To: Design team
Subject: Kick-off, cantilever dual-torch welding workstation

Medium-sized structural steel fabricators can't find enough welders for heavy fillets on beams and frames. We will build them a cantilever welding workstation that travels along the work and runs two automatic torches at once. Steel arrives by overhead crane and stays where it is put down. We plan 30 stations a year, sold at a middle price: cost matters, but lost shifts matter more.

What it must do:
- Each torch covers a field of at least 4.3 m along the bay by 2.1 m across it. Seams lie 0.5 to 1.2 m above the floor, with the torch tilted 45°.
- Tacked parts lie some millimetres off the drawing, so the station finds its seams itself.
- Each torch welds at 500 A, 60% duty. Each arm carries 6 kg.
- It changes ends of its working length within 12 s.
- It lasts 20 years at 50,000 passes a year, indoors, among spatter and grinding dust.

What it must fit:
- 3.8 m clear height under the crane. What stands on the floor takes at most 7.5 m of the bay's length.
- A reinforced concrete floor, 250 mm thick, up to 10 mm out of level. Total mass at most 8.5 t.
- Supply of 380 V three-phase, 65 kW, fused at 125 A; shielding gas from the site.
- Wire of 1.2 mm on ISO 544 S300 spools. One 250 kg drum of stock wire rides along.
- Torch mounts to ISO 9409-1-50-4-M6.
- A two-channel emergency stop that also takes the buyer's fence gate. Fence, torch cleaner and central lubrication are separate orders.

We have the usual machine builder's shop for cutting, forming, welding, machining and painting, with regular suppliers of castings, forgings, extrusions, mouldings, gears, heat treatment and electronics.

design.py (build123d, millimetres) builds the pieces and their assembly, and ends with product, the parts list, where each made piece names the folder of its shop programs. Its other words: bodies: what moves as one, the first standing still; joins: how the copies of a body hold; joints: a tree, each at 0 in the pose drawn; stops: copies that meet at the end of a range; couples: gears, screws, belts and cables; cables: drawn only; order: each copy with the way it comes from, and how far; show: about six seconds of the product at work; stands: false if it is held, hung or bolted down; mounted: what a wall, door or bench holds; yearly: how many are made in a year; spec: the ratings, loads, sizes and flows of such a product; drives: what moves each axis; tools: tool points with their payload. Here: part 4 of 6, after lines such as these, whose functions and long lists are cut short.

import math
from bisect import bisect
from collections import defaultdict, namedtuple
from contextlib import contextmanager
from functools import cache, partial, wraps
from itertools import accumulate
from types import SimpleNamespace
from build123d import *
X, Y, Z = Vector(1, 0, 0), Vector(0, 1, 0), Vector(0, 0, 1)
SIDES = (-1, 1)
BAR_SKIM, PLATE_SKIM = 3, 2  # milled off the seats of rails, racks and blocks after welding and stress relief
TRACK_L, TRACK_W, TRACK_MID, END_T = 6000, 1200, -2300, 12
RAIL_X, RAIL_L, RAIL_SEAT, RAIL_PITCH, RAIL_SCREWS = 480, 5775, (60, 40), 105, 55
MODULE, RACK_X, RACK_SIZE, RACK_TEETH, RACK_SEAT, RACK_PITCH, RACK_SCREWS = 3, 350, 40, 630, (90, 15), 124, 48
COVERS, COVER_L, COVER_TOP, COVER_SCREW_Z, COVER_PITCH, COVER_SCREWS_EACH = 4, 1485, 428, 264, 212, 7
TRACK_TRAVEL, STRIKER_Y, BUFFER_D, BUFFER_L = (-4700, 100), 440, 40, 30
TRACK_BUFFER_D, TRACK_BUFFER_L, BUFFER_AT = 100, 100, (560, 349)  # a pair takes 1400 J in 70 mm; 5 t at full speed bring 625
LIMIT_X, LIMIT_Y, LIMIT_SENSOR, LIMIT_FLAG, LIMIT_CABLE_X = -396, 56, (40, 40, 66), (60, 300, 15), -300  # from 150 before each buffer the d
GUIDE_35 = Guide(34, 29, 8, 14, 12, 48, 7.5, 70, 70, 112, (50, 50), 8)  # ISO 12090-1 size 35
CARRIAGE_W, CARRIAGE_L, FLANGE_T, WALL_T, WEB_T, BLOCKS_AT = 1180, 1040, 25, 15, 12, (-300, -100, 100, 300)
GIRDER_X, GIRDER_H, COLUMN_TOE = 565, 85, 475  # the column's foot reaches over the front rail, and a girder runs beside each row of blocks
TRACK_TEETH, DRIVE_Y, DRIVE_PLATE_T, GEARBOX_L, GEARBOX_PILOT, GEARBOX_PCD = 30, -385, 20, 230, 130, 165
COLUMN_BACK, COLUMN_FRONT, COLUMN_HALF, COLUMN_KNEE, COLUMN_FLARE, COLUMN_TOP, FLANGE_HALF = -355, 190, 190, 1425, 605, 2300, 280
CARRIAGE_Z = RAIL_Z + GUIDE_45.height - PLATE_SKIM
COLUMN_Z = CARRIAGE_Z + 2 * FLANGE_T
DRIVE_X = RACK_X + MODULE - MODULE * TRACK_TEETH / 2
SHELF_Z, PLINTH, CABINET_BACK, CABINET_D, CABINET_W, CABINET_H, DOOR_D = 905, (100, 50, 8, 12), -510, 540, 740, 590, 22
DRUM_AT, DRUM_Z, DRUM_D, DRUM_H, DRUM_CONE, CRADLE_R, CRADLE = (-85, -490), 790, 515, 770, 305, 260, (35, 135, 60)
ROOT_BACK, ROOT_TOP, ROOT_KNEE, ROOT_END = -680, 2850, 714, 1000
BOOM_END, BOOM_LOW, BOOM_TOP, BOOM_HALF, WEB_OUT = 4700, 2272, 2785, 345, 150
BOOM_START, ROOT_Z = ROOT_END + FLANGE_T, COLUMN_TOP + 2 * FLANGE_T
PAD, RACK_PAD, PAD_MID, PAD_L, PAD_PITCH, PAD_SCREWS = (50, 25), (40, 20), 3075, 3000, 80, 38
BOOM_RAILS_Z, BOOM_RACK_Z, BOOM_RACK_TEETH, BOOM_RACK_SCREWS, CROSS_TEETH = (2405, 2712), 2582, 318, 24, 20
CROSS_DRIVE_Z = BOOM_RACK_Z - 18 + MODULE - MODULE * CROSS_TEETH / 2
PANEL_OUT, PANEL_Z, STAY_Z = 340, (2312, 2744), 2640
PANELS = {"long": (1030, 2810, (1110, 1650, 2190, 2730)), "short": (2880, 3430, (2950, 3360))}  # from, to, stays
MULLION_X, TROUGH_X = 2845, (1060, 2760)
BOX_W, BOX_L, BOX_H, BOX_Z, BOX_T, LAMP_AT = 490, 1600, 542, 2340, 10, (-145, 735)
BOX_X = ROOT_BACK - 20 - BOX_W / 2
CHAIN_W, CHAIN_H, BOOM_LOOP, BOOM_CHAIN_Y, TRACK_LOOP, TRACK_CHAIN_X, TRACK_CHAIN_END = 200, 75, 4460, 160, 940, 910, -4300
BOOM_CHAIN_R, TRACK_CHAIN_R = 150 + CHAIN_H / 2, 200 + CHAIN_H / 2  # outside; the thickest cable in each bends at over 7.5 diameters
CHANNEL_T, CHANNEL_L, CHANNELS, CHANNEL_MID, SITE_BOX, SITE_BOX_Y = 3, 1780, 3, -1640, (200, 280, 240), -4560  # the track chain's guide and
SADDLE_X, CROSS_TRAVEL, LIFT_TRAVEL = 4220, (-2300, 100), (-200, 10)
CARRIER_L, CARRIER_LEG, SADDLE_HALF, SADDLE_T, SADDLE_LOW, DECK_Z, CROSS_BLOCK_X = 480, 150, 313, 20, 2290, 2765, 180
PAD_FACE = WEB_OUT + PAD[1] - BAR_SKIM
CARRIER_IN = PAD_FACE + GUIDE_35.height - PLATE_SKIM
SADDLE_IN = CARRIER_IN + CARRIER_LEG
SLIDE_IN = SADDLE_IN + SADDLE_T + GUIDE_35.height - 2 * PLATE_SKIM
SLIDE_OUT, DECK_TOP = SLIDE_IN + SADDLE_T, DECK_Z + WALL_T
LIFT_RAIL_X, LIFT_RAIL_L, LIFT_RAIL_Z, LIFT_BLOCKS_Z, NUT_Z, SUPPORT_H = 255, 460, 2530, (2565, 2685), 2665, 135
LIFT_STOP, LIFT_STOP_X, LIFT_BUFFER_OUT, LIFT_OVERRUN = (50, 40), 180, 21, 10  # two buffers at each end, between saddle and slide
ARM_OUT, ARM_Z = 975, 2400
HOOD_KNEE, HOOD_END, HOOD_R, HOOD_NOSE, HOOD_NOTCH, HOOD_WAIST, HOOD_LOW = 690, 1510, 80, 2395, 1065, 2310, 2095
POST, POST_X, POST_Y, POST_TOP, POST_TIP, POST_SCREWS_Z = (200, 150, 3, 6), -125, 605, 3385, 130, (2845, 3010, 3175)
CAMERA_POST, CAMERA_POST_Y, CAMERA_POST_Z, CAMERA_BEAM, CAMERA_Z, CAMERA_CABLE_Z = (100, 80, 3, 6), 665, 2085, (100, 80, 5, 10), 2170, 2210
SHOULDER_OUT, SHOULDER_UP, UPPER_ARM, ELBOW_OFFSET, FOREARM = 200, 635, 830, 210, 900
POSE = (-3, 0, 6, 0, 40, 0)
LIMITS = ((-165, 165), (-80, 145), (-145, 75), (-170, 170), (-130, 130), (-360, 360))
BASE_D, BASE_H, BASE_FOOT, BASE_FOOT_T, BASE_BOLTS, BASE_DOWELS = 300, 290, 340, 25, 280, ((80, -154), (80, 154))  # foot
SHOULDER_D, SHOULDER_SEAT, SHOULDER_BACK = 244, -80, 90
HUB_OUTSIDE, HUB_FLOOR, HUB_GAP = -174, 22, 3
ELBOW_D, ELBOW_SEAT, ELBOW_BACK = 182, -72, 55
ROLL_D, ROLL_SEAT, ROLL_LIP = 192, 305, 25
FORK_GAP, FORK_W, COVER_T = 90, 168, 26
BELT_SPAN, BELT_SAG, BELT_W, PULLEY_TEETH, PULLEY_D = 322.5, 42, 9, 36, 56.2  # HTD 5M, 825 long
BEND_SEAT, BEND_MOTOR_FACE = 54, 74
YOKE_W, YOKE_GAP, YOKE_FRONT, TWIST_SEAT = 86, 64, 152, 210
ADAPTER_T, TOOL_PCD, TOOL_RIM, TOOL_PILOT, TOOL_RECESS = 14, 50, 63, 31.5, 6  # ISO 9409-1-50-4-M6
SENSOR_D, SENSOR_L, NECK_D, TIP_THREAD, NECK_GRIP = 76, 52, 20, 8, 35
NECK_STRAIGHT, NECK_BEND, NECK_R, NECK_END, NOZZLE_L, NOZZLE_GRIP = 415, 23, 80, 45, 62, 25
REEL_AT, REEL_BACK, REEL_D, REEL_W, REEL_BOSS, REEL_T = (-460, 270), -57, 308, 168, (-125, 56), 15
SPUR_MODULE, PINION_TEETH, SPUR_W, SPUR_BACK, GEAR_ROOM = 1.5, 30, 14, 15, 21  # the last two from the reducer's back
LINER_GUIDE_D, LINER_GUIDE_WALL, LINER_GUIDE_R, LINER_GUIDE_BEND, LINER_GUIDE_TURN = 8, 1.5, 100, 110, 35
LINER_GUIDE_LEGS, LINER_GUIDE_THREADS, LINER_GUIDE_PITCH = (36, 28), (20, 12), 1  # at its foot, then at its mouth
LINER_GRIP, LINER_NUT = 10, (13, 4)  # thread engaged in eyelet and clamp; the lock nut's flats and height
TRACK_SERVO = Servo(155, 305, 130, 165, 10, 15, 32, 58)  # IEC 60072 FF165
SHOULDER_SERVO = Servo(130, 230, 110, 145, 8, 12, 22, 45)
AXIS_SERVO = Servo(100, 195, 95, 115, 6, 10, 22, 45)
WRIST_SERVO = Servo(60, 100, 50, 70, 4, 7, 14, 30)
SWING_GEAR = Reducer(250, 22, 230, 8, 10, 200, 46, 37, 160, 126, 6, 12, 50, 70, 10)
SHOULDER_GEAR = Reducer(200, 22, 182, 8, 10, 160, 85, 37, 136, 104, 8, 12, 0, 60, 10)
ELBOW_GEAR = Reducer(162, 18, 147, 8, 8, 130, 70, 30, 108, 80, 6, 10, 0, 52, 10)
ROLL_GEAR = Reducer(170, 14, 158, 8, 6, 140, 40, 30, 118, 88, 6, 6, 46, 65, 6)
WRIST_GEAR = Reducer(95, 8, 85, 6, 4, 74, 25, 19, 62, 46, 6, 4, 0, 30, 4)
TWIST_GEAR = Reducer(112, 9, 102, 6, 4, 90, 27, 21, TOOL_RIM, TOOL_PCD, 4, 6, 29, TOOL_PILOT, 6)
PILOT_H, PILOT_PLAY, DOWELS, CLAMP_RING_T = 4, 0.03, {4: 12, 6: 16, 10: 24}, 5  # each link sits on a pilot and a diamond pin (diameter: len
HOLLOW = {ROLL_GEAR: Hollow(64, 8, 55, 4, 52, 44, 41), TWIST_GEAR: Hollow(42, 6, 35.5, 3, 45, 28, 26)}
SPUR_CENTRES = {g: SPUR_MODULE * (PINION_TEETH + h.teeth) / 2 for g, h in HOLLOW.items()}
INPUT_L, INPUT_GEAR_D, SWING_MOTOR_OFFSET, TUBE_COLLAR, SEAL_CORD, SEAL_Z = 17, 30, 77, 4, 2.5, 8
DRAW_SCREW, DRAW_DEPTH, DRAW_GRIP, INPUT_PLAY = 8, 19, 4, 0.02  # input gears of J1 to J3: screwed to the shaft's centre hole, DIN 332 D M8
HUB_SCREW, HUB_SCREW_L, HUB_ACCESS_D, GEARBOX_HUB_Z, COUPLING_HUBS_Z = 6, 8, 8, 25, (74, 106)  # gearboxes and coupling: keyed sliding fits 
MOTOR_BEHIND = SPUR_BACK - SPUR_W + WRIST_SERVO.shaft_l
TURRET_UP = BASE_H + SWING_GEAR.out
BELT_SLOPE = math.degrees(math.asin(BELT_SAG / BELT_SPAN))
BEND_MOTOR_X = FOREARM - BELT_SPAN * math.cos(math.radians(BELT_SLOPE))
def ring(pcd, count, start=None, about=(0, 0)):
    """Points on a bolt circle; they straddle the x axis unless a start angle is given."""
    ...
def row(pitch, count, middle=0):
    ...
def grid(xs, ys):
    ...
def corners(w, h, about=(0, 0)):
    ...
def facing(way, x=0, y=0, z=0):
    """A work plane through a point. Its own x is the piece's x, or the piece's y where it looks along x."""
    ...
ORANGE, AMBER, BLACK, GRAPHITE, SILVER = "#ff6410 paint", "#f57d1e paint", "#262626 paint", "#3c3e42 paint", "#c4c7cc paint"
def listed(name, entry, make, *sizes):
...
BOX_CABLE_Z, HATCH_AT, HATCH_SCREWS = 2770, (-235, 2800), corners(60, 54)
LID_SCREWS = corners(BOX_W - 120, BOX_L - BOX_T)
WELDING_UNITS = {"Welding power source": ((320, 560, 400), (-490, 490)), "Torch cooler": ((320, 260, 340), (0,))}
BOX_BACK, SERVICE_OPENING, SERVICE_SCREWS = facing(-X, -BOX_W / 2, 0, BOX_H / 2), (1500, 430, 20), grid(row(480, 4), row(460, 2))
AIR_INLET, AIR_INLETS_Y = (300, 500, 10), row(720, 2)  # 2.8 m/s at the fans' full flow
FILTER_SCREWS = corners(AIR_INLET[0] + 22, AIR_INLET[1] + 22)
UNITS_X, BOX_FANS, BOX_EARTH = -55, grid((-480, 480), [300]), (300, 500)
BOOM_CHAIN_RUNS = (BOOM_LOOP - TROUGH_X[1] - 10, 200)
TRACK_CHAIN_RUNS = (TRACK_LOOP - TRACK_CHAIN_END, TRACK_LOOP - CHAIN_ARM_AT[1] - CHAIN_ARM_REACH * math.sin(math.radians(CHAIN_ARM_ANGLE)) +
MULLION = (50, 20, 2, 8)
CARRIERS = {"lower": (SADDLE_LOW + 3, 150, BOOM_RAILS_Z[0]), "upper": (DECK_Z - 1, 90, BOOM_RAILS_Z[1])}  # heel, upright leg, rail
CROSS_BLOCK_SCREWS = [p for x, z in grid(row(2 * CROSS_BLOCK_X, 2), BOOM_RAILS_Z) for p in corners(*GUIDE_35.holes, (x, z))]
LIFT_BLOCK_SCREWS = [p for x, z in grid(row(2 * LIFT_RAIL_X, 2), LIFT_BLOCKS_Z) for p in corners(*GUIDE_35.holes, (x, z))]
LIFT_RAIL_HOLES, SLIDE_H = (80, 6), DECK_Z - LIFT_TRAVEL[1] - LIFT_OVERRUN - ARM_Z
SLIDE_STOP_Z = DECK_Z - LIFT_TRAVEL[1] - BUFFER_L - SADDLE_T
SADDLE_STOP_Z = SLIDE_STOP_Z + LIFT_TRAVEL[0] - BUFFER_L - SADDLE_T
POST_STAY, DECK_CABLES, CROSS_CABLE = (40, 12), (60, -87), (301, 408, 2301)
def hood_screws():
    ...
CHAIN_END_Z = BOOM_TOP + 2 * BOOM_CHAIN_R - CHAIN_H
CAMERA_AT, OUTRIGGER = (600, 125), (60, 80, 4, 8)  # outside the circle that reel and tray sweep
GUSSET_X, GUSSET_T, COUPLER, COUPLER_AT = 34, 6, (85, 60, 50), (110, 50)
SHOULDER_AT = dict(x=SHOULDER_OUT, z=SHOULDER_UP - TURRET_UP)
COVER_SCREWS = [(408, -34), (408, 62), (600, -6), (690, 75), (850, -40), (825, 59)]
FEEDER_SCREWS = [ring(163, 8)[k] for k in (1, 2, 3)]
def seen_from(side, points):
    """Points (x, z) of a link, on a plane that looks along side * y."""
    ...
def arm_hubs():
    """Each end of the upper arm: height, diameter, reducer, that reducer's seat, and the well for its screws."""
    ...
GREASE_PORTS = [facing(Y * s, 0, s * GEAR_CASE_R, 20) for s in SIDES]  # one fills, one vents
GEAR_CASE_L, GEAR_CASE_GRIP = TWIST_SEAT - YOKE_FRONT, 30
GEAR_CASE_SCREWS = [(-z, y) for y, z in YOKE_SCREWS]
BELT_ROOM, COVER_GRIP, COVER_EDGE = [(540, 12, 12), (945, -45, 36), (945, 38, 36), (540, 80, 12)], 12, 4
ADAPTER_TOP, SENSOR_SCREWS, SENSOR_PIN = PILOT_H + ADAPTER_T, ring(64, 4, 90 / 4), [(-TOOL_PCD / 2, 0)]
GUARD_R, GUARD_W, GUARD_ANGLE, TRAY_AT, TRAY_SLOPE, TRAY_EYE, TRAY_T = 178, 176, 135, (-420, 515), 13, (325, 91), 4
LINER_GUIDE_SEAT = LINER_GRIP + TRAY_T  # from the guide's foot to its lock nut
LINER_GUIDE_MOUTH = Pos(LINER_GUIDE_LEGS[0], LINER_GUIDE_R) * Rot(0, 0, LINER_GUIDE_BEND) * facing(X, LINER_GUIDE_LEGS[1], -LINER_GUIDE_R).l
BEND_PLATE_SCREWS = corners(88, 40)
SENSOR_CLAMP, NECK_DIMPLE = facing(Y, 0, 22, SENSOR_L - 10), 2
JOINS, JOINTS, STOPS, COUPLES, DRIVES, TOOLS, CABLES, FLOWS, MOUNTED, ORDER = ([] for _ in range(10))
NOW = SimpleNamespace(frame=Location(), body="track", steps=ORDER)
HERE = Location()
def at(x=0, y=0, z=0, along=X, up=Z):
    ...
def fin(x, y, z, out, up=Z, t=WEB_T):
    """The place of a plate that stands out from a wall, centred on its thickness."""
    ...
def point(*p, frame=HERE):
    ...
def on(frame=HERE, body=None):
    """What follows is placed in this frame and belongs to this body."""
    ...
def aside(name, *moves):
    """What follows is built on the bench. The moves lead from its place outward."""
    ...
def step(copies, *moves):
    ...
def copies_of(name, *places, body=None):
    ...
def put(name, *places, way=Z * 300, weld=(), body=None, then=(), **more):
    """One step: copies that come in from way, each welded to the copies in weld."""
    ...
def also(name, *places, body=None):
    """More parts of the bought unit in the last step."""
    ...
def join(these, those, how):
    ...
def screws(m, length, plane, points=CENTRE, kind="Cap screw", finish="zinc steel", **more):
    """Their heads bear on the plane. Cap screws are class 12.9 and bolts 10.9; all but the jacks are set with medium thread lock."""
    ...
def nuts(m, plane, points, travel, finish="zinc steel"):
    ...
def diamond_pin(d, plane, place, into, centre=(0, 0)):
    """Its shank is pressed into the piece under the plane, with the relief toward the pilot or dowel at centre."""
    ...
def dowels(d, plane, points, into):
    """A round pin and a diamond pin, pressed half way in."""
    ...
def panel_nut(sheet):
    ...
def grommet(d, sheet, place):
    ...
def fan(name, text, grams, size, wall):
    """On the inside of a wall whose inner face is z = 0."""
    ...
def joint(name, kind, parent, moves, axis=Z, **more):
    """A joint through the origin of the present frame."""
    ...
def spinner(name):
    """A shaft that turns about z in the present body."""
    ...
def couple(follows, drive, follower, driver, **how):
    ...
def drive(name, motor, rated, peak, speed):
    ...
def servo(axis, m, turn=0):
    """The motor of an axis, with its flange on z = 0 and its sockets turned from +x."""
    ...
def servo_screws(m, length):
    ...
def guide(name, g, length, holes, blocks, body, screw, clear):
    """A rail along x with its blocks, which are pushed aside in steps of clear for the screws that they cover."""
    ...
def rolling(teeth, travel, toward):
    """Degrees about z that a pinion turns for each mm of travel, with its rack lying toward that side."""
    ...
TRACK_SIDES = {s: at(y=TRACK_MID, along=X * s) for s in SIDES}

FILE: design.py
def fit_carriage(rack, buffers):
    top = CARRIAGE_Z + FLANGE_T
    with aside("carriage plate", Z * 200):
        table = put("Carriage plate", at(z=CARRIAGE_Z))
        put("Carriage rib", *[fin(0, s * COLUMN_HALF, CARRIAGE_Z, X, t=FLANGE_T) for s in SIDES], way=Z * -50, weld=table)
        for s in SIDES:
            girder = put("Carriage girder", fin(s * GIRDER_X, 0, CARRIAGE_Z, Y, t=FLANGE_T), way=Z * -50, weld=table)
            strikers = put("Striker", *[fin(s * BUFFER_AT[0], e * (STRIKER_Y - FLANGE_T / 2), CARRIAGE_Z, X * s, t=FLANGE_T) for e in SIDES], way=X * (s * 120), weld=table + girder)
        STOPS.extend({"joint": "track", "at": end, "between": list(pair)} for end, *pair in zip(TRACK_TRAVEL, strikers, buffers))
        with on(facing(-Z, LIMIT_X, LIMIT_Y, CARRIAGE_Z)):
            put("Limit sensor")
            screws(5, 12, facing(Z, z=4), slot_screws(0, 0, *LIMIT_SENSOR))
    screws(12, 30, facing(Z, z=top - 13), BLOCK_SCREWS)
    with on(at(DRIVE_X, DRIVE_Y, top)):
        put("Drive plate", way=Z * 50)
        screws(12, 40, facing(Z, z=DRIVE_PLATE_T), DRIVE_SCREWS)
        with on(facing(-Z, z=DRIVE_PLATE_T)):
            shaft, ratio = spinner("track pinion"), rolling(TRACK_TEETH, Y, X)
            phase = Rot(0, 0, ratio * (DRIVE_Y - TRACK_MID))
            with aside("track gearbox", Z * -150):
                put("Track gearbox")
                output = also("Track gearbox output", phase, body=shaft)
                sun = also("Track gearbox input", at(z=-GEARBOX_L), body="track rotor")
                pinion = fit_pinion("Track", TRACK_STUB, phase, shaft, 30)
            for x, y in ring(GEARBOX_PCD, 4):
                screws(10, 30, facing(-Z, x, y, -12), then=[Vector(x, y)])
            with on(at(z=-GEARBOX_L)):
                motor = servo("track", TRACK_SERVO)
                servo_screws(TRACK_SERVO, 30)
                hub_screws(motor, TRACK_SERVO.shaft, GEARBOX_HUB_Z)
    rack_drive("track", motor, sun, 20, output, pinion, ratio, rack)
    drive("track", motor, 7000, 14000, 500)
    put("Chain arm", Pos(*CHAIN_ARM_AT) * Rot(0, 0, CHAIN_ARM_ANGLE) * facing(-Y).location)
    screws(8, 20, facing(Z, z=top + CHAIN_ARM_T), CHAIN_ARM_SCREWS)
    fit_track_chain()


def small_anchors(points, feet):
    JOINS.extend([anchor, foot, "rests"] for anchor, foot in zip(put("Small anchor", *[Pos(*p, 10) for p in points], way=Z * 80), feet))  # as the soles' anchors
    MOUNTED.extend(dict.fromkeys(feet))


def fit_track_chain():
    chain, fixed_end = at(TRACK_CHAIN_X, TRACK_LOOP, CHANNEL_T, Y), chain_screws(TRACK_CHAIN_RUNS[0])
    with on(body="track"):
        for n, y in enumerate(row(CHANNEL_L, CHANNELS, CHANNEL_MID), 1):
            places = grid([TRACK_CHAIN_X + CHANNEL_LIP], [y + v for v in CHANNEL_ANCHORS])
            with aside(f"chain channel {n}", X * 300):
                channel = put("Chain channel", facing(-Y, TRACK_CHAIN_X, y))
                lugs = put("Channel lug", *[Pos(*p) for p in places], way=X * 30, weld=channel)
                if n == 1:
                    put("Chain stud", *[chain * Pos(*p, -CHANNEL_T) for p in fixed_end], way=Z * 80, weld=channel)
            small_anchors(places, lugs)
        with on(Pos(TRACK_CHAIN_X, SITE_BOX_Y)):
            box = put("Site box")
            also("Emergency stop button", at(z=SITE_BOX[2]))
            small_anchors(SITE_BOX_FEET, 2 * box)
    with on(chain):
        drag_chain("Track", TRACK_CHAIN_R, TRACK_CHAIN_RUNS, "track", Z * 20)
        with on(body="track"):
            nuts(6, facing(Z, z=6), fixed_end, 80)


def fit_pinion(name, stub, phase, shaft, screw):
    with on(phase, shaft):
        pinion = put(f"{name} pinion", at(z=stub.shoulder), way=Z * 50)
        with on(at(z=stub.end + 0.5)):
            put(f"{name} pinion plate", way=Z * 20)
            screws(stub.screw, screw, facing(Z, z=stub.plate[1]))
    return pinion


def hub_screws(motor, d, *heights):
    screws(HUB_SCREW, HUB_SCREW_L, facing(-Y, y=-d / 2 - HUB_SCREW_L), grid([0], heights), "Set screw", body=motor.body, then=[Y * -60])


def rack_drive(axis, motor, sun, gearing, output, pinion, ratio, rack):
    join(pinion, output, "press")
    couple(f"{axis} pinion", axis, pinion, rack, ratio=ratio)
    couple(motor.body, f"{axis} pinion", sun, output, ratio=gearing, unit=True)


def drag_chain(name, r, runs, bed, *lift):
    text = f"closed drag chain {CHAIN_W} x {CHAIN_H} with dividers, bend radius {r - CHAIN_H / 2:g}"
    part = lambda what, length, moving: listed(f"{name} chain {what}", unit(text, "black plastic", round(3.5 * length, -2), material="PA6"), make_chain, r, *runs, moving)
    way, *then = *lift, X * (runs[0] + 300)
    put(part("run", runs[0], False), way=way, then=then, body=bed)
    also(part("loop", runs[1] + math.pi * r, True))
    screws(6, 12, facing(Z, z=2 * r - CHAIN_H + 6), chain_screws(runs[1]))


def fit_rail_covers():
    middles = row(COVER_L, COVERS)
    for s, side in TRACK_SIDES.items():
        with on(side):
            put("Rail cover", *[facing(-Y, y=y) for y in middles[1:-1]], way=X * 140)
            for e, y in zip(SIDES, middles[::COVERS - 1]):
                with aside(f"end cover {s + e // 2 + 3}", Y * (e * (COVER_L + 100))):
                    cover = put("Rail cover", facing(-Y, y=y))
                    put("Cover cap", fin(RAIL_X + 10, y + e * (COVER_L + 1) / 2, COVER_TOP - 50, X, t=2), way=Y * (e * 20), weld=cover)
            screws(6, 10, facing(X, TRACK_W / 2 + 2), [(y + v, COVER_SCREW_Z) for y in middles for v in COVER_HOLES], "Button screw", ORANGE)


def weld_column():
    inner, slope = COLUMN_HALF - WALL_T, Vector(BRACE_TIP[0], 0, BRACE_HEEL[1] - BRACE_TIP[1]).normalized()
    foot = put("Column foot", at(z=COLUMN_Z - FLANGE_T))
    far = put("Column far side", facing(-Y, y=COLUMN_HALF, z=COLUMN_Z), way=Y * 100, weld=foot)
    back = put("Column back", facing(X, COLUMN_BACK, z=COLUMN_Z), way=X * -120, weld=foot + far)
    front = put("Column front", facing(-Y, z=COLUMN_Z), way=Y * -500, weld=foot + far)
    put("Column diaphragm", *[at(z=z) for z in DIAPHRAGMS_Z], way=Y * -500, weld=far + back + front)
    put("Cable tie bar", *[facing(X, TIE_BAR_X, 0, z + 30) for z in HAND_HOLES_Z], way=Y * -500, weld=far)
    near = put("Column near side", facing(-Y, y=-inner, z=COLUMN_Z), way=Y * -120, weld=foot + back + front)
    head = put("Column head", at(z=COLUMN_TOP), weld=near + far + back)
    for flange, z, up, along in ((foot, COLUMN_Z, Z, row(200, 3, -130)), (head, COLUMN_TOP, -Z, row(212, 4, 4))):
        put("Tall gusset", *[fin(COLUMN_BACK, y, z, -X, up) for y in row(112, 4)], way=X * -120, weld=flange + back)
        for s, wall in zip(SIDES, (near, far)):
            put("Column gusset", *[fin(x, s * COLUMN_HALF, z, Y * s, up) for x in along], way=Y * (s * 120), weld=flange + wall)
    put("Toe gusset", *[fin(COLUMN_FRONT, y, COLUMN_Z, X) for y in row(112, 4)], way=X * 300, weld=foot + front)
    put("Earth stud", facing(-X, COLUMN_BACK, *COLUMN_EARTH), way=X * -30, weld=back)
    braces = put("Shelf brace", *[fin(COLUMN_BACK, s * BRACE_Y, SHELF_Z, -X) for s in SIDES], way=X * -120, weld=back)
    for s, brace in zip(SIDES, braces):
        put("Brace flange", at(COLUMN_BACK - BRACE_TIP[0], s * BRACE_Y, SHELF_Z + BRACE_TIP[1], slope, Y.cross(slope)) * Pos(BRACE_FLANGE[0] / 2, 0), way=X * -120, weld=[brace])
    shelf = put("Cabinet shelf", at(COLUMN_BACK - 402.5, 0, SHELF_Z), way=Z * 50, weld=braces)
    put("Cabinet plinth", *[at(CABINET_BACK, s * PLINTH_Y, SHELF_Z + PLINTH[0] / 2, Z, -X) for s in SIDES], way=Z * 50, weld=shelf)


def weld_drum_shelf():
    wall = put("Drum wall plate", facing(-Y, y=-COLUMN_HALF))
    brackets = put("Drum bracket", *[fin(x, -COLUMN_HALF - WEB_T, DRUM_Z - WEB_T, -Y, -Z) for x in row(400, 2, DRUM_AT[0])], way=Y * -120, weld=wall)
    with on(at(*DRUM_AT, DRUM_Z)):
        tray = put("Drum shelf", at(z=-WEB_T), way=Z * 50, weld=brackets + wall)
        hoop = put("Cradle foot ring", way=Z * 50, weld=tray)
        posts = put("Cradle post", *[Rot(0, 0, turn) * facing(X, CRADLE_R, z=CRADLE[0] + CRADLE[1] / 2).location for turn in range(0, 360, 90)], way=Z * 50, weld=hoop)
        put("Cradle top ring", at(z=sum(CRADLE[:2])), way=Z * 50, weld=posts)


def edge_guard(name, size, t, place, travel):
    entry = unit(f"rubber edge strip for plate of {t}, round a window {size[0]} x {size[1]}", "black rubber", round(0.007 * (size[0] + size[1]) * (t + 8)), material="rubber")
    with on(place):
        put(listed(name, entry, make_edge_guard, *size, t), way=Z * travel)


def hand_hole_cover(place):
    with on(place):
        put("Hand hole cover", way=Z * 30)
        screws(6, 12, facing(Z, z=3), HAND_SCREWS, "Button screw", "blackened steel")


def line_column():
    for z in DIAPHRAGMS_Z:
        edge_guard("Shaft edge guard", SHAFT, WEB_T, at(SHAFT_X, 0, z), ROOT_Z - z)
    for z in CABINETS_Z:
        edge_guard("Back edge guard", CABLE_WINDOW, WEB_T, facing(X, COLUMN_BACK, 0, z + CABLE_HOLE_Z), -30)
    edge_guard("Side edge guard", CABLE_WINDOW, WALL_T, facing(-Y, -30, COLUMN_HALF, COLUMN_Z + 110), -110)
    for z in HAND_HOLES_Z:
        hand_hole_cover(facing(Y, SHAFT_X, COLUMN_HALF, z))


# ---------------------------------------------------------------- cabinets and rear box
CABINET_UNITS = {"Six-axis amplifier": ("six-axis servo amplifier 400 V 8 kW with safe torque off and fan", 11000), "Robot controller": ("robot controller 24 V 60 W", 4000),
                 "Axis drive": ("servo drive 400 V 2 kW with safe torque off", 2700), "Track drive": ("servo drive 400 V 5.5 kW with safe torque off", 5500),
                 "Vision computer": ("industrial computer 24 V 120 W", 4500), "Power supply": ("power supply 400 V to 24 V 20 A with a fuse for each output", 1500),
                 "Contactor": ("contactor 3-pole 400 V 80 A with branch breakers and mirror contacts, coil 24 V", 1700),
                 "Safety relay": ("two-channel safety relay 24 V with inputs for stop buttons, gate and enabling switch", 350),
                 "Safety output relay": ("two-channel safety output relay 24 V, off after 0.5 s", 300),
                 "Network switch": ("Ethernet switch 24 V with power for two cameras", 400), "Earth terminal": ("earth terminal block 35 mm2, bonded to its panel", 200)}
BOTH_CABINETS = {"amplifier": "Six-axis amplifier", "controller": "Robot controller", "cross": "Axis drive", "lift": "Axis drive", "supply": "Power supply", "contactor": "Contactor",
                 "second": "Contactor", "relay": "Safety output relay", "earth": "Earth terminal"}
CABINETS = {"lower": {**BOTH_CABINETS, "large": "Track drive", "small": "Safety relay"}, "upper": {**BOTH_CABINETS, "large": "Vision computer", "small": "Network switch"}}
PANEL, DOOR = at(-PANEL_FACE, 0, 0, -Y, -X), at(-CABINET_D - DOOR_D, 0, CABINET_H / 2, -Y, -X)
HINGES = [facing(-Y, -CABINET_D, -CABINET_W / 2, z) for z in row(320, 2, CABINET_H / 2)]
PENDANT = Pos(*HOLDER_AT, 30) * Rot(-PENDANT_LEAN, 0, 0) * Pos(0, -PENDANT_DROP)
LOCKS = {"lower": ("Door lock", LOCK_AT), "upper": ("Door latch", LATCH_AT)}


def fit_cabinet(which):
    with aside(f"{which} cabinet", Z * 30, X * -700):
        shell = put("Cabinet shell", at(z=CABINET_H / 2))
        put("Cabinet deck", HERE, at(z=CABINET_H - 2), way=X * -600, weld=shell)
        put("Mounting panel", PANEL, way=X * -600, weld=shell)
        put("Lock keeper", DOOR * Pos(2 - CABINET_W / 2, LOCKS[which][1][1], TONGUE_Z + 0.5), way=X * -50, weld=shell)
        pins = put("Hinge pin half", *HINGES, way=Y * -30, weld=shell)
        if which == "lower":
            put("Corner clip", *[at(z=z) for z in CLIPS_Z], way=(X - Y) * 30, weld=shell)
            join(put("Label frame", facing(-Y, -280, -CABINET_W / 2, 462), way=Y * -30), shell, "glue")
    if which == "lower":
        screws(8, 12, facing(Z, z=2), CABINET_BOLTS)
    for low, high in ((-2, 2), (CABINET_H - 2, CABINET_H)) * (which == "upper"):
        screws(8, 16, facing(Z, z=high), CABINET_BOLTS, "Button screw")
        nuts(8, facing(-Z, z=low), CABINET_BOLTS, 20)
    put("Cable entry", facing(X, z=CABLE_HOLE_Z), way=X * 20)
    with on(PANEL):
        for slot, name in CABINETS[which].items():
            text, grams = CABINET_UNITS[name]
            put(listed(name, unit(text, "#8a8d92 paint", grams), make_panel_unit, *SLOTS[slot][2:]), Pos(*SLOTS[slot][:2]), way=Z * 600)
        screws(5, 10, facing(Z, z=4), [p for slot in SLOTS.values() for p in slot_screws(*slot)])
        with on(Pos(*BOARD_AT)):
            put("Standoff", *[Pos(*p) for p in BOARD_SCREWS], way=Z * 20)
            put("Brake board", at(z=10), way=Z * 600)
            screws(3, 6, facing(Z, z=11.6), BOARD_SCREWS)
    with on(facing(-Y, FAN_X, CABINET_W / 2 - 2, VENTS_Z[0])):
        fan("Cabinet fan", "fan 24 V 12 W, 120 x 32, 200 m3/h, with filter and guard", 300, CABINET_FAN, 2)
    fit_door(which, pins)

def fit_door(which, pins):
    door, (lock, lock_at) = f"{which} door", LOCKS[which]
    with on(HINGES[0].offset(HINGE_AXIS)):
        joint(door, "hinge", NOW.body, door, Y, range=[0, DOOR_SWING], holds_by="hand", lifts_off=True, after={f"{which} lock": 90})
    with on(body=door), aside(door, Z * 24, X * -100):
        leaf = put(door.capitalize(), DOOR)
        sockets = put("Hinge socket half", *HINGES, way=Y * -30, weld=leaf)
        STOPS.append({"joint": door, "at": DOOR_SWING, "between": [sockets[0], pins[0]]})
        with on(DOOR):
            put("Earth stud", facing(-Z, *DOOR_EARTH, -2), way=Z * -30, weld=leaf)
            if which == "lower":
                cheeks = put("Pendant cheek", *[fin(x, HOLDER_AT[1], 0, Z, Y, 2) for x in row(220, 2, HOLDER_AT[0])], way=Z * 30, weld=leaf)
                holder = put("Pendant holder", at(*HOLDER_AT, 0, Z, -X), way=Z * 150, weld=leaf + cheeks)
                hooks = put("Cable hook", *[at(x, HOOKS_AT[1], HOOK[0] / 2, -Y, -X) for x in row(HOOK_PITCH, 2, HOOKS_AT[0])], way=Y * -350, weld=leaf)
                put("Hook bar", Pos(HOOKS_AT[0], HOOK_BAR_Y, HOOK[0]), way=Z * 20, weld=hooks, then=[X * -300])
                with on(Pos(*SWITCH_AT)):
                    put("Main switch handle", way=Z * 50)
                    put("Main switch", facing(-Z, z=-2), way=Z * -60)
                grommet(8, 2, Pos(*PENDANT_CABLE_AT))
                join(put("Teach pendant", PENDANT, way=Plane(PENDANT).z_dir * 100), holder, "rests")
            with on(Pos(*lock_at)):
                barrel_copy = put(lock, way=Z * 50)
                panel_nut(2)
                tongue = put("Lock tongue", way=Z * -30, body=f"{which} lock")
                joint(f"{which} lock", "hinge", door, f"{which} lock", range=[0, 90], holds_by=barrel_copy + tongue)


UNIT_TEXTS = ("MIG power source 400 V, 500 A, with fan, set over Ethernet, with coolant interlock", "torch cooler 400 V with two circuits, pumps, fan, and switches for flow, level and heat")


def fit_rear_box():
    half = BOX_W / 2
    with aside("rear box", X * -200):
        shell = put("Rear box shell")
        front = put("Rear box front", facing(X, half - BOX_T), way=X * 50, weld=shell)
        for s in SIDES:
            end = put("Rear box end", fin(0, s * (BOX_L - BOX_T) / 2, 0, X, t=BOX_T), way=Y * (s * 50), weld=shell + front)
            put("Lifting lug", *[fin(x, s * BOX_L / 2, 485, Y * s, t=20) for x in row(350, 2)], way=Y * (s * 50), weld=end)
    screws(16, 30, Plane((half - BOX_T, 0, -BOX_Z), -Y, -X), BOX_BOLTS)
    screws(6, 10, facing(-X, half - BOX_T, *BOX_EARTH))  # earth
    edge_guard("Box edge guard", CABLE_WINDOW, BOX_T + 20, facing(X, half - BOX_T, 0, BOX_CABLE_Z - BOX_Z), -50)
    for y, z in BOX_FANS:
        with on(facing(-X, half - BOX_T, y, z)):
            fan("Rear box fan", "exhaust fan 400 V 130 W, 280 x 80, 1500 m3/h, with guards", 3200, BOX_FAN, BOX_T)
    for (name, (size, places)), text, grams in zip(WELDING_UNITS.items(), UNIT_TEXTS, (55000, 18000)):
        feet = corners(size[0] - 60, size[1] - 60)
        put(listed(name, unit(text, GRAPHITE, grams, threads(8, feet, 0, 25)), make_welding_unit, *size), *[at(UNITS_X, y, 5) for y in places], way=Z * 600)
        screws(8, 20, facing(-Z), [(UNITS_X + u, y + v) for y in places for u, v in feet])
    with aside("rear box lid", Z * 50):
        put("Rear box lid", at(z=BOX_H))
        with on(at(*LAMP_AT, BOX_H + 3)):
            put("Signal lamp", way=Z * 30)
            panel_nut(3)
    screws(4, 12, facing(Z, z=BOX_H + 3), LID_SCREWS, "Button screw")
    for y in AIR_INLETS_Y:
        put("Air filter", at(0, y, BOX_H + 3), way=Z * 30)
        screws(4, 12, facing(Z, 0, y, BOX_H + 11), FILTER_SCREWS, "Button screw")
    put("Rear box panel", BOX_BACK, way=X * -50)
    screws(5, 8, BOX_BACK.offset(1.5), SERVICE_SCREWS, "Button screw", "blackened steel")


# ---------------------------------------------------------------- boom
BOOM_MID, CROSS_STOP_AT = (BOOM_LOW + BOOM_TOP) / 2, (WEB_OUT + 50, 2475)
CROSS_STOPS = [SADDLE_X + end + s * (75 + BUFFER_L) for s, end in zip(SIDES, CROSS_TRAVEL)]
STAYS_X = [x for *_, stays in PANELS.values() for x in stays]


def on_boom(s, x, y, z):
    """A place on one side of the boom that looks outward, with its own y up."""
    return at(x, s * y, z, X * -s, Y * s)


def weld_boom():
    bottom = put("Boom bottom flange", at(z=BOOM_LOW))
    ribs = put("Boom diaphragm", *[facing(X, x, 0, BOOM_MID) for x in row(700, 5, 3000)], way=Z * 50, weld=bottom)
    webs = {s: put("Boom web", on_boom(s, (BOOM_START + BOOM_END) / 2, WEB_OUT - WEB_T, BOOM_MID), way=Y * (s * 250), weld=bottom + ribs) for s in SIDES}
    box = bottom + webs[-1] + webs[1] + put("Boom top flange", at(z=BOOM_TOP - WALL_T), way=Z * 50, weld=webs[-1] + webs[1])
    put("Boom tip plate", facing(X, BOOM_END, 0, BOOM_MID), way=X * 50, weld=box)
    collar = put("Boom joint plate", facing(X, ROOT_END, 0, BOOM_MID), way=X * -50, weld=box)
    sides = put("Root side", *[fin(0, s * (COLUMN_HALF - WALL_T / 2), ROOT_Z, X, t=WALL_T) for s in SIDES], way=X * -50, weld=collar)
    put("Root floor", at((ROOT_KNEE + ROOT_END) / 2, 0, BOOM_LOW + WALL_T), way=Z * -50, weld=sides + collar)
    flange = put("Root flange", at(z=ROOT_Z - FLANGE_T), way=Z * -100, weld=sides)
    top = put("Root top", facing(-Y, z=ROOT_TOP), way=Z * 150, weld=sides)
    back = put("Root back", facing(X, ROOT_BACK - 20, 0, ROOT_Z), way=X * -50, weld=sides + flange + top)
    put("Box ledge", at(BOX_X + BOX_W / 2, 0, BOX_Z - WALL_T), way=X * -50, weld=back)
    for s, side in zip(SIDES, sides):
        out = Y * (s * 250)
        put("Tall gusset", *[fin(x, s * COLUMN_HALF, ROOT_Z, Y * s) for x in ROOT_GUSSETS], way=out, weld=flange + [side])
        put("Boom pad", *[on_boom(s, x, WEB_OUT, z) for x, z in grid(seat_row("Boom pad", "boom", PAD_MID), BOOM_RAILS_Z)], way=out, weld=webs[s])
        put("Boom rack pad", *[on_boom(s, x, WEB_OUT, BOOM_RACK_Z) for x in seat_row("Boom rack pad", "boom", PAD_MID)], way=out, weld=webs[s])
        put("Panel stay", *[on_boom(s, x, WEB_OUT, STAY_Z) for x in (*STAYS_X, MULLION_X)], way=out, weld=webs[s])
        put("Boom stop", *[fin(x + e * WALL_T / 2, s * WEB_OUT, CROSS_STOP_AT[1], Y * s, t=WALL_T) for e, x in zip(SIDES, CROSS_STOPS)], way=out, weld=webs[s])


def fit_boom_side(s, saddle):
    """Returns the rack and the two buffers."""
    with on(on_boom(s, HATCH_AT[0], COLUMN_HALF, HATCH_AT[1])):
        put("Root hatch", way=Z * 120)
        screws(6, 16, facing(Z, z=5), HATCH_SCREWS)
    for z in BOOM_RAILS_Z:
        with on(facing(Y * s, PAD_MID, s * PAD_FACE, z)):
            guide("Boom rail", GUIDE_35, PAD_L, (PAD_PITCH, PAD_SCREWS), row(2 * CROSS_BLOCK_X, 2, SADDLE_X - PAD_MID), saddle, 30, -130)
    with on(on_boom(s, PAD_MID, WEB_OUT + RACK_PAD[1], BOOM_RACK_Z - 18)):
        rack = put(listed("Boom rack", unit("hardened rack, module 3, 29 x 30", "bare steel", 18000), make_rack, BOOM_RACK_TEETH, 29, 30, 18, RACK_PITCH, BOOM_RACK_SCREWS))
        screws(8, 30, facing(Z, z=17), grid(row(RACK_PITCH, BOOM_RACK_SCREWS), [18]))
    return rack, [put("Buffer", facing(X * -e, x, s * CROSS_STOP_AT[0], CROSS_STOP_AT[1]), way=X * (-e * 20))[0] for e, x in zip(SIDES, CROSS_STOPS)]


def fit_boom_panels(s):
    for name, (start, end, _) in PANELS.items():
        put(f"{name.capitalize()} boom panel", on_boom(s, (start + end) / 2, PANEL_OUT, STAY_Z), way=Y * (s * 50))
    put("Panel mullion", at(MULLION_X, s * (PANEL_OUT + MULLION[1] / 2), PANEL_Z[0], X * s), way=Y * (s * 50))
    screws(6, 12, facing(Y * s, 0, s * (PANEL_OUT + 2), STAY_Z), grid([*STAYS_X, MULLION_X], [0]), "Button screw", "blackened steel")


# ---------------------------------------------------------------- saddle, lift and hood
def fit_lift_stops(y, z, out, wall):
    """A pair that stands out from a wall toward out (1 or -1) in y. Returns the stops and their buffers."""
    places = [at(x, y, z, X * out) for x in row(2 * LIFT_STOP_X, 2)]
    stops = put("Lift stop", *places, way=Y * (out * 50), weld=wall)
    return stops, put("Buffer", *[place * Pos(0, LIFT_BUFFER_OUT, SADDLE_T) for place in places], way=Z * 20)


def fit_saddle(side, s, rack, buffers):
    axis, face = f"{side} cross", SADDLE_IN + SADDLE_T
    with on(Pos(0, CARRIER_IN, BOOM_RAILS_Z[0])):
        joint(axis, "slide", "carriage", NOW.body, X * s, range=list(CROSS_TRAVEL))
    with aside(NOW.body, Y * 250):
        back = put("Saddle plate", on_boom(1, 0, SADDLE_IN, SADDLE_LOW))
        lower = put("Lower carrier", facing(X, -CARRIER_L / 2, CARRIER_IN, CARRIERS["lower"][0]), way=Y * -50, weld=back)
        put("Upper carrier", facing(-X, CARRIER_L / 2, CARRIER_IN, CARRIERS["upper"][0]), way=Y * -50, weld=back)
        bracket = put("Cross drive bracket", on_boom(1, 0, CARRIER_IN - WALL_T, CROSS_DRIVE_Z), way=Y * -50, weld=lower)
        deck = put("Saddle deck", at(0, 0, DECK_Z if s > 0 else DECK_TOP, X * s, Z * s), way=Z * 50, weld=back)
        put("Deck cheek", fin(s * (WALL_T / 2 - SADDLE_HALF), face, DECK_Z, Y, t=WALL_T), way=Y * 350, weld=back + deck)
        put("Post stay", on_boom(1, s * POST_X, POST_Y + POST[1] / 2 - POST[2] - POST_STAY[1], DECK_TOP), way=Z * 50, weld=deck)
        _, rest = fit_lift_stops(face, SADDLE_STOP_Z, 1, back)
        with on(at(0, CARRIER_IN, CROSS_DRIVE_Z, X * s, -Y)):
            shaft, ratio, flange = spinner(f"{axis} pinion"), rolling(CROSS_TEETH, X, Z), CROSS_MOTOR_FACE.location * at(along=-X, up=-Z)
            phase = Rot(0, 0, ratio * (SADDLE_X - PAD_MID))
            put("Cross gearbox", way=Z * -250)
            output = also("Cross gearbox output", phase, body=shaft)
            sun = also("Cross gearbox input", flange, body=f"{axis} rotor")
            screws(8, 25, facing(-Z, z=-10), CROSS_GEARBOX_SCREWS)
            pinion = fit_pinion("Cross", CROSS_STUB, phase, shaft, 20)
            with on(flange):
                motor = servo(axis, AXIS_SERVO, 180 * (s < 0))
                servo_screws(AXIS_SERVO, 20)
                hub_screws(motor, AXIS_SERVO.shaft, GEARBOX_HUB_Z)
    screws(8, 25, Plane(on_boom(1, 0, CARRIER_IN + WALL_T, 0)), CROSS_BLOCK_SCREWS)
    rack_drive(axis, motor, sun, 50, output, pinion, ratio, rack)
    drive(axis, motor, 4000, 8000, 150)
    STOPS.extend({"joint": axis, "at": end, "between": bracket + [buffer]} for end, buffer in zip(CROSS_TRAVEL, buffers))
    return rest, deck


def fit_lift(side, s, rest, deck):
    axis, slide = f"{side} lift", f"{side} slide"
    for x in row(2 * LIFT_RAIL_X, 2):
        with on(at(x, SADDLE_IN + SADDLE_T - PLATE_SKIM, LIFT_RAIL_Z, Z, Y)):
            guide("Lift rail", GUIDE_35, LIFT_RAIL_L, LIFT_RAIL_HOLES, [z - LIFT_RAIL_Z for z in LIFT_BLOCKS_Z], slide, 30, LIFT_TRAVEL[0])
    with on(Pos(LIFT_RAIL_X, SLIDE_IN, LIFT_RAIL_Z)):
        joint(axis, "slide", NOW.body, slide, range=list(LIFT_TRAVEL))
    with on(body=slide):
        with aside(slide, Y * 300):
            back = put("Lift slide", on_boom(1, 0, SLIDE_IN, ARM_Z))
            shelf = put("Arm plate", at(z=ARM_Z), way=Y * 50, weld=back)
            cheeks = put("Lift cheek", *[fin(x, SLIDE_OUT, ARM_Z + FLANGE_T, Y, t=WALL_T) for x in row(385, 2)], way=Z * 350, weld=back + shelf)
            put("Nut bracket", at(s * POST_X, POST_Y, NUT_Z - SADDLE_T), way=Z * 150, weld=back + [cheeks[s < 0]])
            put("Earth stud", at(s * SLIDE_EARTH[0], SLIDE_EARTH[1], ARM_Z + FLANGE_T), way=Z * 350, weld=shelf)
            post = put("Camera post", at(0, CAMERA_POST_Y, CAMERA_POST_Z), way=Z * -50, weld=shelf)
            beam = put("Camera beam", on_boom(1, 0, 10, CAMERA_Z - CAMERA_BEAM[1] / 2), way=Z * -100, weld=post)
            put("Camera outrigger", facing(X, CAMERA_BEAM[0] / 2, CAMERA_AT[1], CAMERA_Z - OUTRIGGER[1] / 2), way=X * 50, weld=beam)
            gussets = [fin(e * GUSSET_X, CAMERA_POST_Y - CAMERA_POST[1] / 2, CAMERA_Z, -Y, t=GUSSET_T) for e in SIDES]
            put("Camera gusset", *gussets, way=Y * -100, weld=post + beam)
            stops, buffers = fit_lift_stops(SLIDE_IN, SLIDE_STOP_Z, -1, back)
            with on(gussets[1] * facing(-Z, *COUPLER_AT).location):
                put(listed("Camera coupler box", unit("coupler box with two keyed M12 Ethernet sockets", "#e6e6e6 paint", 200), make_panel_unit, *COUPLER))
                screws(5, 10, facing(Z, z=4), slot_screws(0, 0, *COUPLER))
            grommet(6, CAMERA_POST[2], facing(-Y, 0, CAMERA_POST_Y - CAMERA_POST[1] / 2, CAMERA_CABLE_Z))
            with on(at(0, JUNCTION_Y, ARM_Z + FLANGE_T)):
                put(listed("Arm connector box", unit("connector box with keyed plugs, welding socket, gas and water couplings", GRAPHITE, 700), make_panel_unit, *JUNCTION))
                screws(5, 10, facing(Z, z=4), slot_screws(0, 0, *JUNCTION))
            with on(at(*CAMERA_AT, CAMERA_Z, Y)):
                put("Vision camera", way=Z * 30)
                screws(5, 12, facing(Z, z=6), CAMERA_FOOT)
        screws(8, 30, Plane(on_boom(1, 0, SLIDE_OUT, 0)), LIFT_BLOCK_SCREWS)
    STOPS.extend({"joint": axis, "at": end, "between": pair} for end, pair in zip(LIFT_TRAVEL, (stops[:1] + rest[:1], buffers[:1] + deck)))
    with on(at(s * POST_X, POST_Y, DECK_TOP)):
        put("Lift bearing support", way=Z * 400)
        screw = also("Lift ball screw", body=f"{axis} rotor")
        nut = also("Lift ball nut", at(z=NUT_Z - DECK_TOP), body=slide)
        screws(8, 30, facing(Z, z=15), SUPPORT_SCREWS)
        with on(body=slide):
            screws(8, 30, facing(-Z, z=NUT_Z - SADDLE_T - DECK_TOP), NUT_SCREWS, then=[Z * -30, Y * 650])
        put("Lift coupling", way=Z * 100, body=f"{axis} rotor")
        with on(facing(-Z, z=SUPPORT_H)):
            motor = servo(axis, AXIS_SERVO)
            servo_screws(AXIS_SERVO, 20)
        hub_screws(motor, AXIS_SERVO.shaft, *COUPLING_HUBS_Z)
    couple(motor.body, axis, screw, nut, ratio=360 / LIFT_LEAD, unit=True)
    drive(axis, motor, 7000, 18000, 150)


def fit_hood(side, s):
    with aside(f"{side} hood", Y * 1200), on(at(z=HOOD_LOW)):
        put("Hood top", way=Z * 450, weld=put("Hood skirt"))
    for e in SIDES:
        screws(6, 12, facing(X * e, e * (SADDLE_HALF + 2)), [(y, e * z) for y, z in hood_screws()], "Button screw", "blackened steel")
    with on(Pos(s * POST_X, 0)):
        with aside(f"{side} post", Z * 450):
            post = put("Cable post", at(0, POST_Y, DECK_TOP))
            jib = put("Cable post arm", on_boom(1, 0, POST_TIP, POST_TOP - POST[1] / 2), way=Y * -200, weld=post)
            put("Post divider", fin(0, POST_TIP, POST_TOP, Y, t=POST[2]), way=Z * -200, weld=jib)
            put("Chain hanger", at(s * POST[0] / 2, BOOM_CHAIN_Y, CHAIN_END_Z, X * s, Y * -s), way=X * (s * 50), weld=jib)
        screws(6, 12, Plane(on_boom(1, 0, POST_Y + POST[1] / 2, 0)), grid([0], POST_SCREWS_Z), "Button screw", "blackened steel")
    with on(at(s * (BOOM_LOOP - SADDLE_X), BOOM_CHAIN_Y, BOOM_TOP, X * s)):
        drag_chain("Boom", BOOM_CHAIN_R, BOOM_CHAIN_RUNS, "carriage")
        with on(body="carriage"):
            screws(6, 16, facing(Z, z=6), chain_screws(BOOM_CHAIN_RUNS[0]))


# ---------------------------------------------------------------- arm: each link's frame, from the mounting face
LINKS = ("slide", "turret", "upper arm", "elbow", "forearm", "wrist", "torch")
TURRET = Pos(0, 0, TURRET_UP) * Rot(0, 0, POSE[0])
UPPER = TURRET * at(**SHOULDER_AT) * Rot(0, POSE[1], 0)
ELBOW = UPPER * Pos(0, 0, UPPER_ARM) * Rot(0, POSE[2], 0)
FORE = ELBOW * Pos(0, 0, ELBOW_OFFSET) * Rot(POSE[3], 0, 0)
WRIST = FORE * Pos(FOREARM, 0) * Rot(0, POSE[4], 0)
TWIST = at(TWIST_SEAT, 0, 0, -Z, X)
TORCH = WRIST * Rot(POSE[5], 0, 0)
NECK = TORCH * facing(-Y, TWIST_SEAT + TWIST_GEAR.out + ADAPTER_T + SENSOR_L - NECK_GRIP).location
NECK_TIP = NECK * Pos(NECK_STRAIGHT, NECK_R) * Rot(0, 0, NECK_BEND) * facing(X, NECK_END, -NECK_R).location
TRAY = TURRET * Pos(TRAY_AT[0], REEL_BACK - REEL_T, TRAY_AT[1]) * Rot(0, 180 - TRAY_SLOPE, 0) * Pos(0, 0, -TRAY_T)
TRAY_GUIDE = TRAY * Pos(*TRAY_EYE) * Rot(0, 0, -LINER_GUIDE_TURN) * at(0, 0, LINER_GUIDE_SEAT, -Z, Y)
FEEDER_GUIDE = ELBOW * Pos(FEEDER_INLET.origin) * at(LINER_GUIDE_SEAT, 0, ELBOW_OFFSET, -X, -Z)
BEND_FACE = BEND_SEAT + WRIST_GEAR.flange
BELT_Y = BEND_MOTOR_FACE + WRIST_SERVO.shaft_l - BELT_W - 4

# For J1 to J6: the reducer, its case's and its output's frame, whether the case sits on the link before, and the drive's ratings
Axis6 = namedtuple("Axis6", "name text ratio grams gear motor case output inboard screw rating")
AXES = (Axis6("Swing", "hollow cycloidal reducer size 100C", 121, 21000, SWING_GEAR, None, at(z=BASE_H), TURRET * at(z=-SWING_GEAR.out), True, 40, (600, 1800, 203)),
        Axis6("Shoulder", "cycloidal reducer size 100N", 141, 14000, SHOULDER_GEAR, SHOULDER_SERVO, TURRET * facing(-Y, y=SHOULDER_SEAT, **SHOULDER_AT).location,
              UPPER * at(y=SHOULDER_SEAT, up=-Y), True, 40, (1000, 2500, 203)),
        Axis6("Elbow", "cycloidal reducer size 42N", 105, 7000, ELBOW_GEAR, AXIS_SERVO, ELBOW * at(y=ELBOW_SEAT, up=-Y), UPPER * at(0, ELBOW_SEAT, UPPER_ARM, up=-Y), False, 30, (410, 1020, 200)),
        Axis6("Roll", "hollow strain wave reducer size 40", 50, 6200, ROLL_GEAR, None, ELBOW * at(ROLL_SEAT, 0, ELBOW_OFFSET, Y, X), FORE * at(ROLL_SEAT, 0, 0, Y, X), True, 25, (65, 190, 400)),
        Axis6("Bend", "strain wave reducer size 20", 100, 1200, WRIST_GEAR, None, FORE * at(FOREARM, BEND_FACE, up=-Y), WRIST * at(y=BEND_FACE, up=-Y), True, 16, (43, 107, 360)),
        Axis6("Twist", "hollow strain wave reducer size 25", 50, 1600, TWIST_GEAR, None, WRIST * TWIST, TORCH * TWIST, True, 16, (25, 56, 480)))


def reducer(side, n, input_body, turn=0):
    """Joint n and its reducer, in the frame of the case. Returns the input, which for J1 to J3 goes in later, on its motor."""
    a, axis, links = AXES[n - 1], f"{side} J{n}", [f"{side} {name}" for name in LINKS[n - 1:n + 1]]
    g, offset, cycloidal, sense = a.gear, SWING_MOTOR_OFFSET * (n == 1), n < 4, -1 if n in (2, 3, 5) else 1
    text = f"{a.text}, {a.ratio} to 1, with main bearing and seals"
    part = lambda name, share, holes, *make: listed(f"{a.name} reducer {name}", unit(text, "grey steel", round(share * a.grams), holes), *make)
    holes = motor_threads(facing(-Z, z=-g.depth), a.motor) if a.motor else threads(8, SWING_PLATE_SCREWS, -g.depth, 16 - g.depth) * (n == 1)
    put(part("case", 0.65, holes, make_reducer_case, g, a.motor, offset), way=Z * ((g.depth + 40) * (-1 if n == 5 else 1)))
    holes = threads(g.out_screw, ring(g.out_pcd, g.out_count), g.out, g.out - output_depth(g))
    output = also(part("output", 0.3, holes, make_reducer_output, g), a.case.inverse() * a.output, body=links[a.inboard])
    holes = threads(HOLLOW[g].screw, wheel_screws(g), 0, 1.5 - HOLLOW[g].end_l, input_end(g)) if g in HOLLOW else ()
    make_input = make_input_gear if cycloidal else make_hollow_input if g in HOLLOW else make_solid_input
    sun = (copies_of if cycloidal else also)(part("input", (0.006, 0.023, 0.033, 0.038, 0.12, 0.07)[n - 1], holes, make_input, g), Pos(-offset, 0) * Rot(0, 0, turn), body=input_body)
    if g in HOLLOW:
        also(listed(f"{a.name} reducer seal", unit(text, "black rubber", 1, material="rubber FKM"), make_tube_seal, g), body=links[1])
    joint(axis, "hinge", *links, Z * sense, range=[end - POSE[n - 1] for end in LIMITS[n - 1]])
    couple(input_body, axis, sun, output, ratio=a.ratio * sense * (1 if cycloidal and a.inboard else -1), unit=True)
    return sun


def case_screws(n):
    g = AXES[n - 1].gear
    screws(g.screw, AXES[n - 1].screw, facing(-Z) if n == 5 else facing(Z, z=g.flange), ring(g.pcd, g.count))


def link_pin(n, into):
    """Clocks a link on the output of joint n. It is pressed into the link and slides into the output, so no force goes through the reducer's bearings."""
    a = AXES[n - 1]
    with on(a.output):
        diamond_pin(a.gear.pin, facing(-Z, z=a.gear.out), *output_pin(a.gear), into)


def output_screws(n, wall, length):
    g = AXES[n - 1].gear
    screws(g.out_screw, length, Plane(AXES[n - 1].output).offset(g.out + wall), ring(g.out_pcd, g.out_count))


def arm_motor(side, n, m):
    motor = servo(f"{side} J{n}", m, {2: -90, 5: 180}.get(n, 0))
    drive(f"{side} J{n}", motor, *AXES[n - 1].rating)
    return motor


def geared_motor(side, n, m, sun):
    """J1 to J3: the input gear slides over the motor's key and is held by a screw, so nothing is pressed against a bearing."""
    with on(body=arm_motor(side, n, m).body):
        NOW.steps.append(step(sun, Z * (m.shaft_l + 5)))
        screws(DRAW_SCREW, 20, facing(Z, z=m.shaft_l + DRAW_GRIP))


def direct_drive(side, n, length):
    """J2 and J3: the motor on the back of its reducer."""
    a = AXES[n - 1]
    with on(a.case):
        sun = reducer(side, n, f"{side} J{n} rotor")
        case_screws(n)
        with on(at(z=motor_flange_z(a.gear))):
            with aside(f"{side} J{n} motor", Z * -300):
                geared_motor(side, n, a.motor, sun)
            servo_screws(a.motor, length)


def spur_motor(side, n, m):
    """J4 and J6: a spur pair leaves the bore free for the torch cable."""
    with on(AXES[n - 1].case * at(SPUR_CENTRES[AXES[n - 1].gear], 0, -AXES[n - 1].gear.depth - MOTOR_BEHIND)):
        with aside(f"{side} J{n} motor", Z * -40, X * 100):
            motor = arm_motor(side, n, m)
            pinion = put("Wrist pinion", at(z=m.shaft_l - SPUR_W), way=Z * 30, body=motor.body)
        servo_screws(m, 16)
    join(pinion, motor.rotor, "glue")  # wrist pinions and pulleys: a key for the torque, retaining compound for the place
    return pinion


def spur_reducer(side, n, pinion, housing):
    """The gears run in grease. The guard tube and its seal close their room; motor, reducer and plugs are set on liquid gasket."""
    a = AXES[n - 1]
    g, h = a.gear, HOLLOW[a.gear]
    with on(a.case):
        shaft = spinner(f"{side} J{n} input")
        with aside(f"{side} J{n} reducer", Z * 100):
            reducer(side, n, shaft, 180 / h.teeth)
            with on(at(z=-g.depth - SPUR_BACK) * Rot(0, 0, 180 / h.teeth), shaft):
                wheel = put("Roll wheel" if n == 4 else "Wrist wheel", way=Z * -30)
                screws(h.screw, 12, facing(-Z), wheel_screws(g))
        case_screws(n)
        join(put(f"{a.name} guard tube", at(z=-g.depth - MOTOR_BEHIND - TUBE_COLLAR), way=Z * -(g.depth + g.out + 45)), housing, "glue")
    couple(f"{side} J{n} rotor", shaft, pinion, wheel, ratio=-h.teeth / PINION_TEETH)

def fit_swing(side):
    dowels(10, facing(-Z), BASE_DOWELS, put("Arm base"))
    with on(AXES[0].case):
        sun = reducer(side, 1, f"{side} J1 rotor")
        case_screws(1)
        with on(at(z=motor_flange_z(SWING_GEAR))):
            with aside(f"{side} J1 motor", Z * -300):
                dowels(6, facing(Z, z=SWING_PLATE_T), SWING_PLATE_DOWELS, put("Swing motor plate"))
                with on(Pos(-SWING_MOTOR_OFFSET, 0)):
                    geared_motor(side, 1, AXIS_SERVO, sun)
                    servo_screws(AXIS_SERVO, 20)
            screws(8, 25, facing(-Z), SWING_PLATE_SCREWS)


def fit_hub(n):
    a, (z, *_, well) = AXES[n - 1], arm_hubs()[n - 2]
    with on(a.output * at(z=a.gear.out + HUB_FLOOR)):
        put(f"{a.name} clamp ring", way=Z * 60)
    output_screws(n, HUB_FLOOR + CLAMP_RING_T, 45)
    with on(UPPER * at(0, HUB_OUTSIDE + 3, z, up=-Y)):
        put(f"{a.name} cap", way=Z * 80)
        screws(4, 10, facing(Z, z=3), ring(well + 15, 4), "Button screw")


def pulley(bore):
    return listed(f"Belt pulley bore {bore}", unit(f"timing pulley HTD 5M, 36 teeth, keyed bore {bore}", "aluminium", 90 - bore, material="aluminium"), make_pulley, bore)


def fit_bend(side):
    """J5: the yoke between the forearm's cheeks, on the reducer at one side and a ball bearing at the other."""
    bearing = lambda name, grams, *size: listed(f"Wrist bearing {name} ring", unit("thin ball bearing 6810-2RS C3, 50 x 65 x 7", "bright steel", grams), make_bearing_ring, *size, 7)
    with on(body=f"{side} wrist"), aside(f"{side} wrist", Vector(Plane(WRIST).x_dir) * 150):
        yoke = put("Wrist yoke", WRIST)
        with aside(f"{side} gear case", Vector(Plane(WRIST).x_dir) * 120):
            with on(AXES[5].case * at(z=-GEAR_CASE_L)):
                housing = put("Wrist gear case")
                for port in GREASE_PORTS:
                    screws(6, 8, port, kind="Button screw", finish="blackened steel")
            pinion = spur_motor(side, 6, WRIST_SERVO)
        screws(4, 40, Plane(AXES[5].case).offset(GEAR_CASE_GRIP - GEAR_CASE_L), GEAR_CASE_SCREWS)
        spur_reducer(side, 6, pinion, housing)
    with on(body=f"{side} wrist"):
        link_pin(5, yoke)  # through one cheek, on an anvil that comes through the other
    with on(AXES[4].case):
        shaft = spinner(f"{side} J5 input")
        with aside(f"{side} J5 reducer", Z * -70):
            sun = reducer(side, 5, shaft)
        case_screws(5)
    with on(body=f"{side} wrist"):
        output_screws(5, (YOKE_W - YOKE_GAP) / 2, 20)
    with on(FORE):
        seat_place = facing(Y, FOREARM, -YOKE_W / 2)
        with aside(f"{side} wrist bearing", Y * -60):
            cap = put("Wrist bearing cap", facing(Y, FOREARM, -BEND_FACE))
            join(put(bearing("inner", 24, 50, 57.4), seat_place, way=Y * 20), cap, "press")
            join(also(bearing("outer", 28, 57.5, 65), seat_place, body=f"{side} wrist"), yoke, "glue")  # it slides in, 0.5 short of the floor, and finds its place before the compound sets
        screws(4, 16, facing(-Y, FOREARM, -BEND_FACE), ring(WRIST_GEAR.pcd, WRIST_GEAR.count))
        with on(facing(Y, BEND_MOTOR_X, BEND_MOTOR_FACE, BELT_SAG)):
            with aside(f"{side} J5 motor", Z * 130):
                put("Bend motor plate")
                motor = arm_motor(side, 5, WRIST_SERVO)
                servo_screws(WRIST_SERVO, 12)
                driver = put(pulley(WRIST_SERVO.shaft), at(z=BELT_Y - BEND_MOTOR_FACE), way=Z * 30, body=motor.body)
            screws(4, 12, facing(Z, z=5), BEND_PLATE_SCREWS)
        belt = put("Wrist belt", at(FOREARM, BELT_Y + 2, up=Y) * Rot(0, 0, 180 + BELT_SLOPE), way=Y * 30)
        driven = put(pulley(WRIST_SERVO.shaft), facing(-Y, FOREARM, BELT_Y + BELT_W + 4), way=Y * 30, body=shaft)  # the two flanges face each other across the belt
        for e, cover in zip(SIDES, ("Harness cover", "Belt cover")):
            with on(facing(Y * e, y=e * FORK_W / 2)):
                put(cover, way=Z * 40)
                screws(4, 20, facing(Z, z=COVER_GRIP), seen_from(e, COVER_SCREWS))
    join(driven, sun, "glue")
    join(driver, motor.rotor, "glue")
    couple(motor.body, shaft, driver, driven, belt=belt[0])


def fit_torch(side):
    with aside(f"{side} torch adapter", Vector(Plane(TORCH).x_dir) * 30):
        with on(AXES[5].output * at(z=TWIST_GEAR.out)):
            adapter = put("Torch adapter", at(z=-PILOT_H))
            diamond_pin(TWIST_GEAR.pin, facing(Z, z=ADAPTER_T), *SENSOR_PIN, adapter)
            TOOLS.append({"on": adapter[0], "at": point(0, 0, ADAPTER_T + SENSOR_L), "payload_kg": 6})
        link_pin(6, adapter)
    output_screws(6, ADAPTER_T - 7, 20)
    with on(AXES[5].output * at(z=TWIST_GEAR.out + ADAPTER_T)):
        put("Collision sensor", way=Z * 30)
        screws(4, 20, facing(Z, z=12), SENSOR_SCREWS)
    with on(NECK):
        put("Torch neck", way=X * 50)
    with on(AXES[5].output * at(z=TWIST_GEAR.out + ADAPTER_T)):
        screws(6, 12, SENSOR_CLAMP.offset(-NECK_DIMPLE), kind="Set screw")
    with on(NECK_TIP):
        put("Contact tip", way=Z * 30)
        put("Gas nozzle", at(z=-NOZZLE_GRIP), way=Z * 80)
    FLOWS.append({"of": "shielding gas", "bar": 0.5, "in": point(5, 0, 0, frame=NECK), "out": point(5, 0, NOZZLE_L - NOZZLE_GRIP - 5, frame=NECK_TIP), "bore": 1.5})


def fit_liner_guide(name, place):
    """The guide is turned to its heading and locked there by its nut. Its clamp is drawn tight once the liner is in."""
    nut = listed("Liner guide nut", {"bought": f"ISO4035 M{LINER_GUIDE_D}x{LINER_GUIDE_PITCH}", "finish": "zinc steel"}, make_nut, LINER_GUIDE_D, *LINER_NUT)
    with on(place), aside(name, X * 30):
        put("Liner guide")
        put(nut, facing(X, LINER_GUIDE_SEAT), way=X * -25)
        put("Liner clamp", LINER_GUIDE_MOUTH * at(z=-LINER_GRIP), way=Plane(LINER_GUIDE_MOUTH).z_dir * 15)


def fit_feeder(side):
    put("Feeder bracket", facing(-Y, y=ELBOW_BACK + 8), way=Y * 160)
    screws(6, 20, facing(Y, y=ELBOW_BACK + 8), seen_from(1, FEEDER_SCREWS))
    with on(at(z=ELBOW_OFFSET)):
        put("Wire feeder", way=Z * 250)
        screws(6, 20, FEEDER_FACE.offset(8), FEEDER_FOOT)
    fit_liner_guide(f"{side} feeder guide", ELBOW.inverse() * FEEDER_GUIDE)
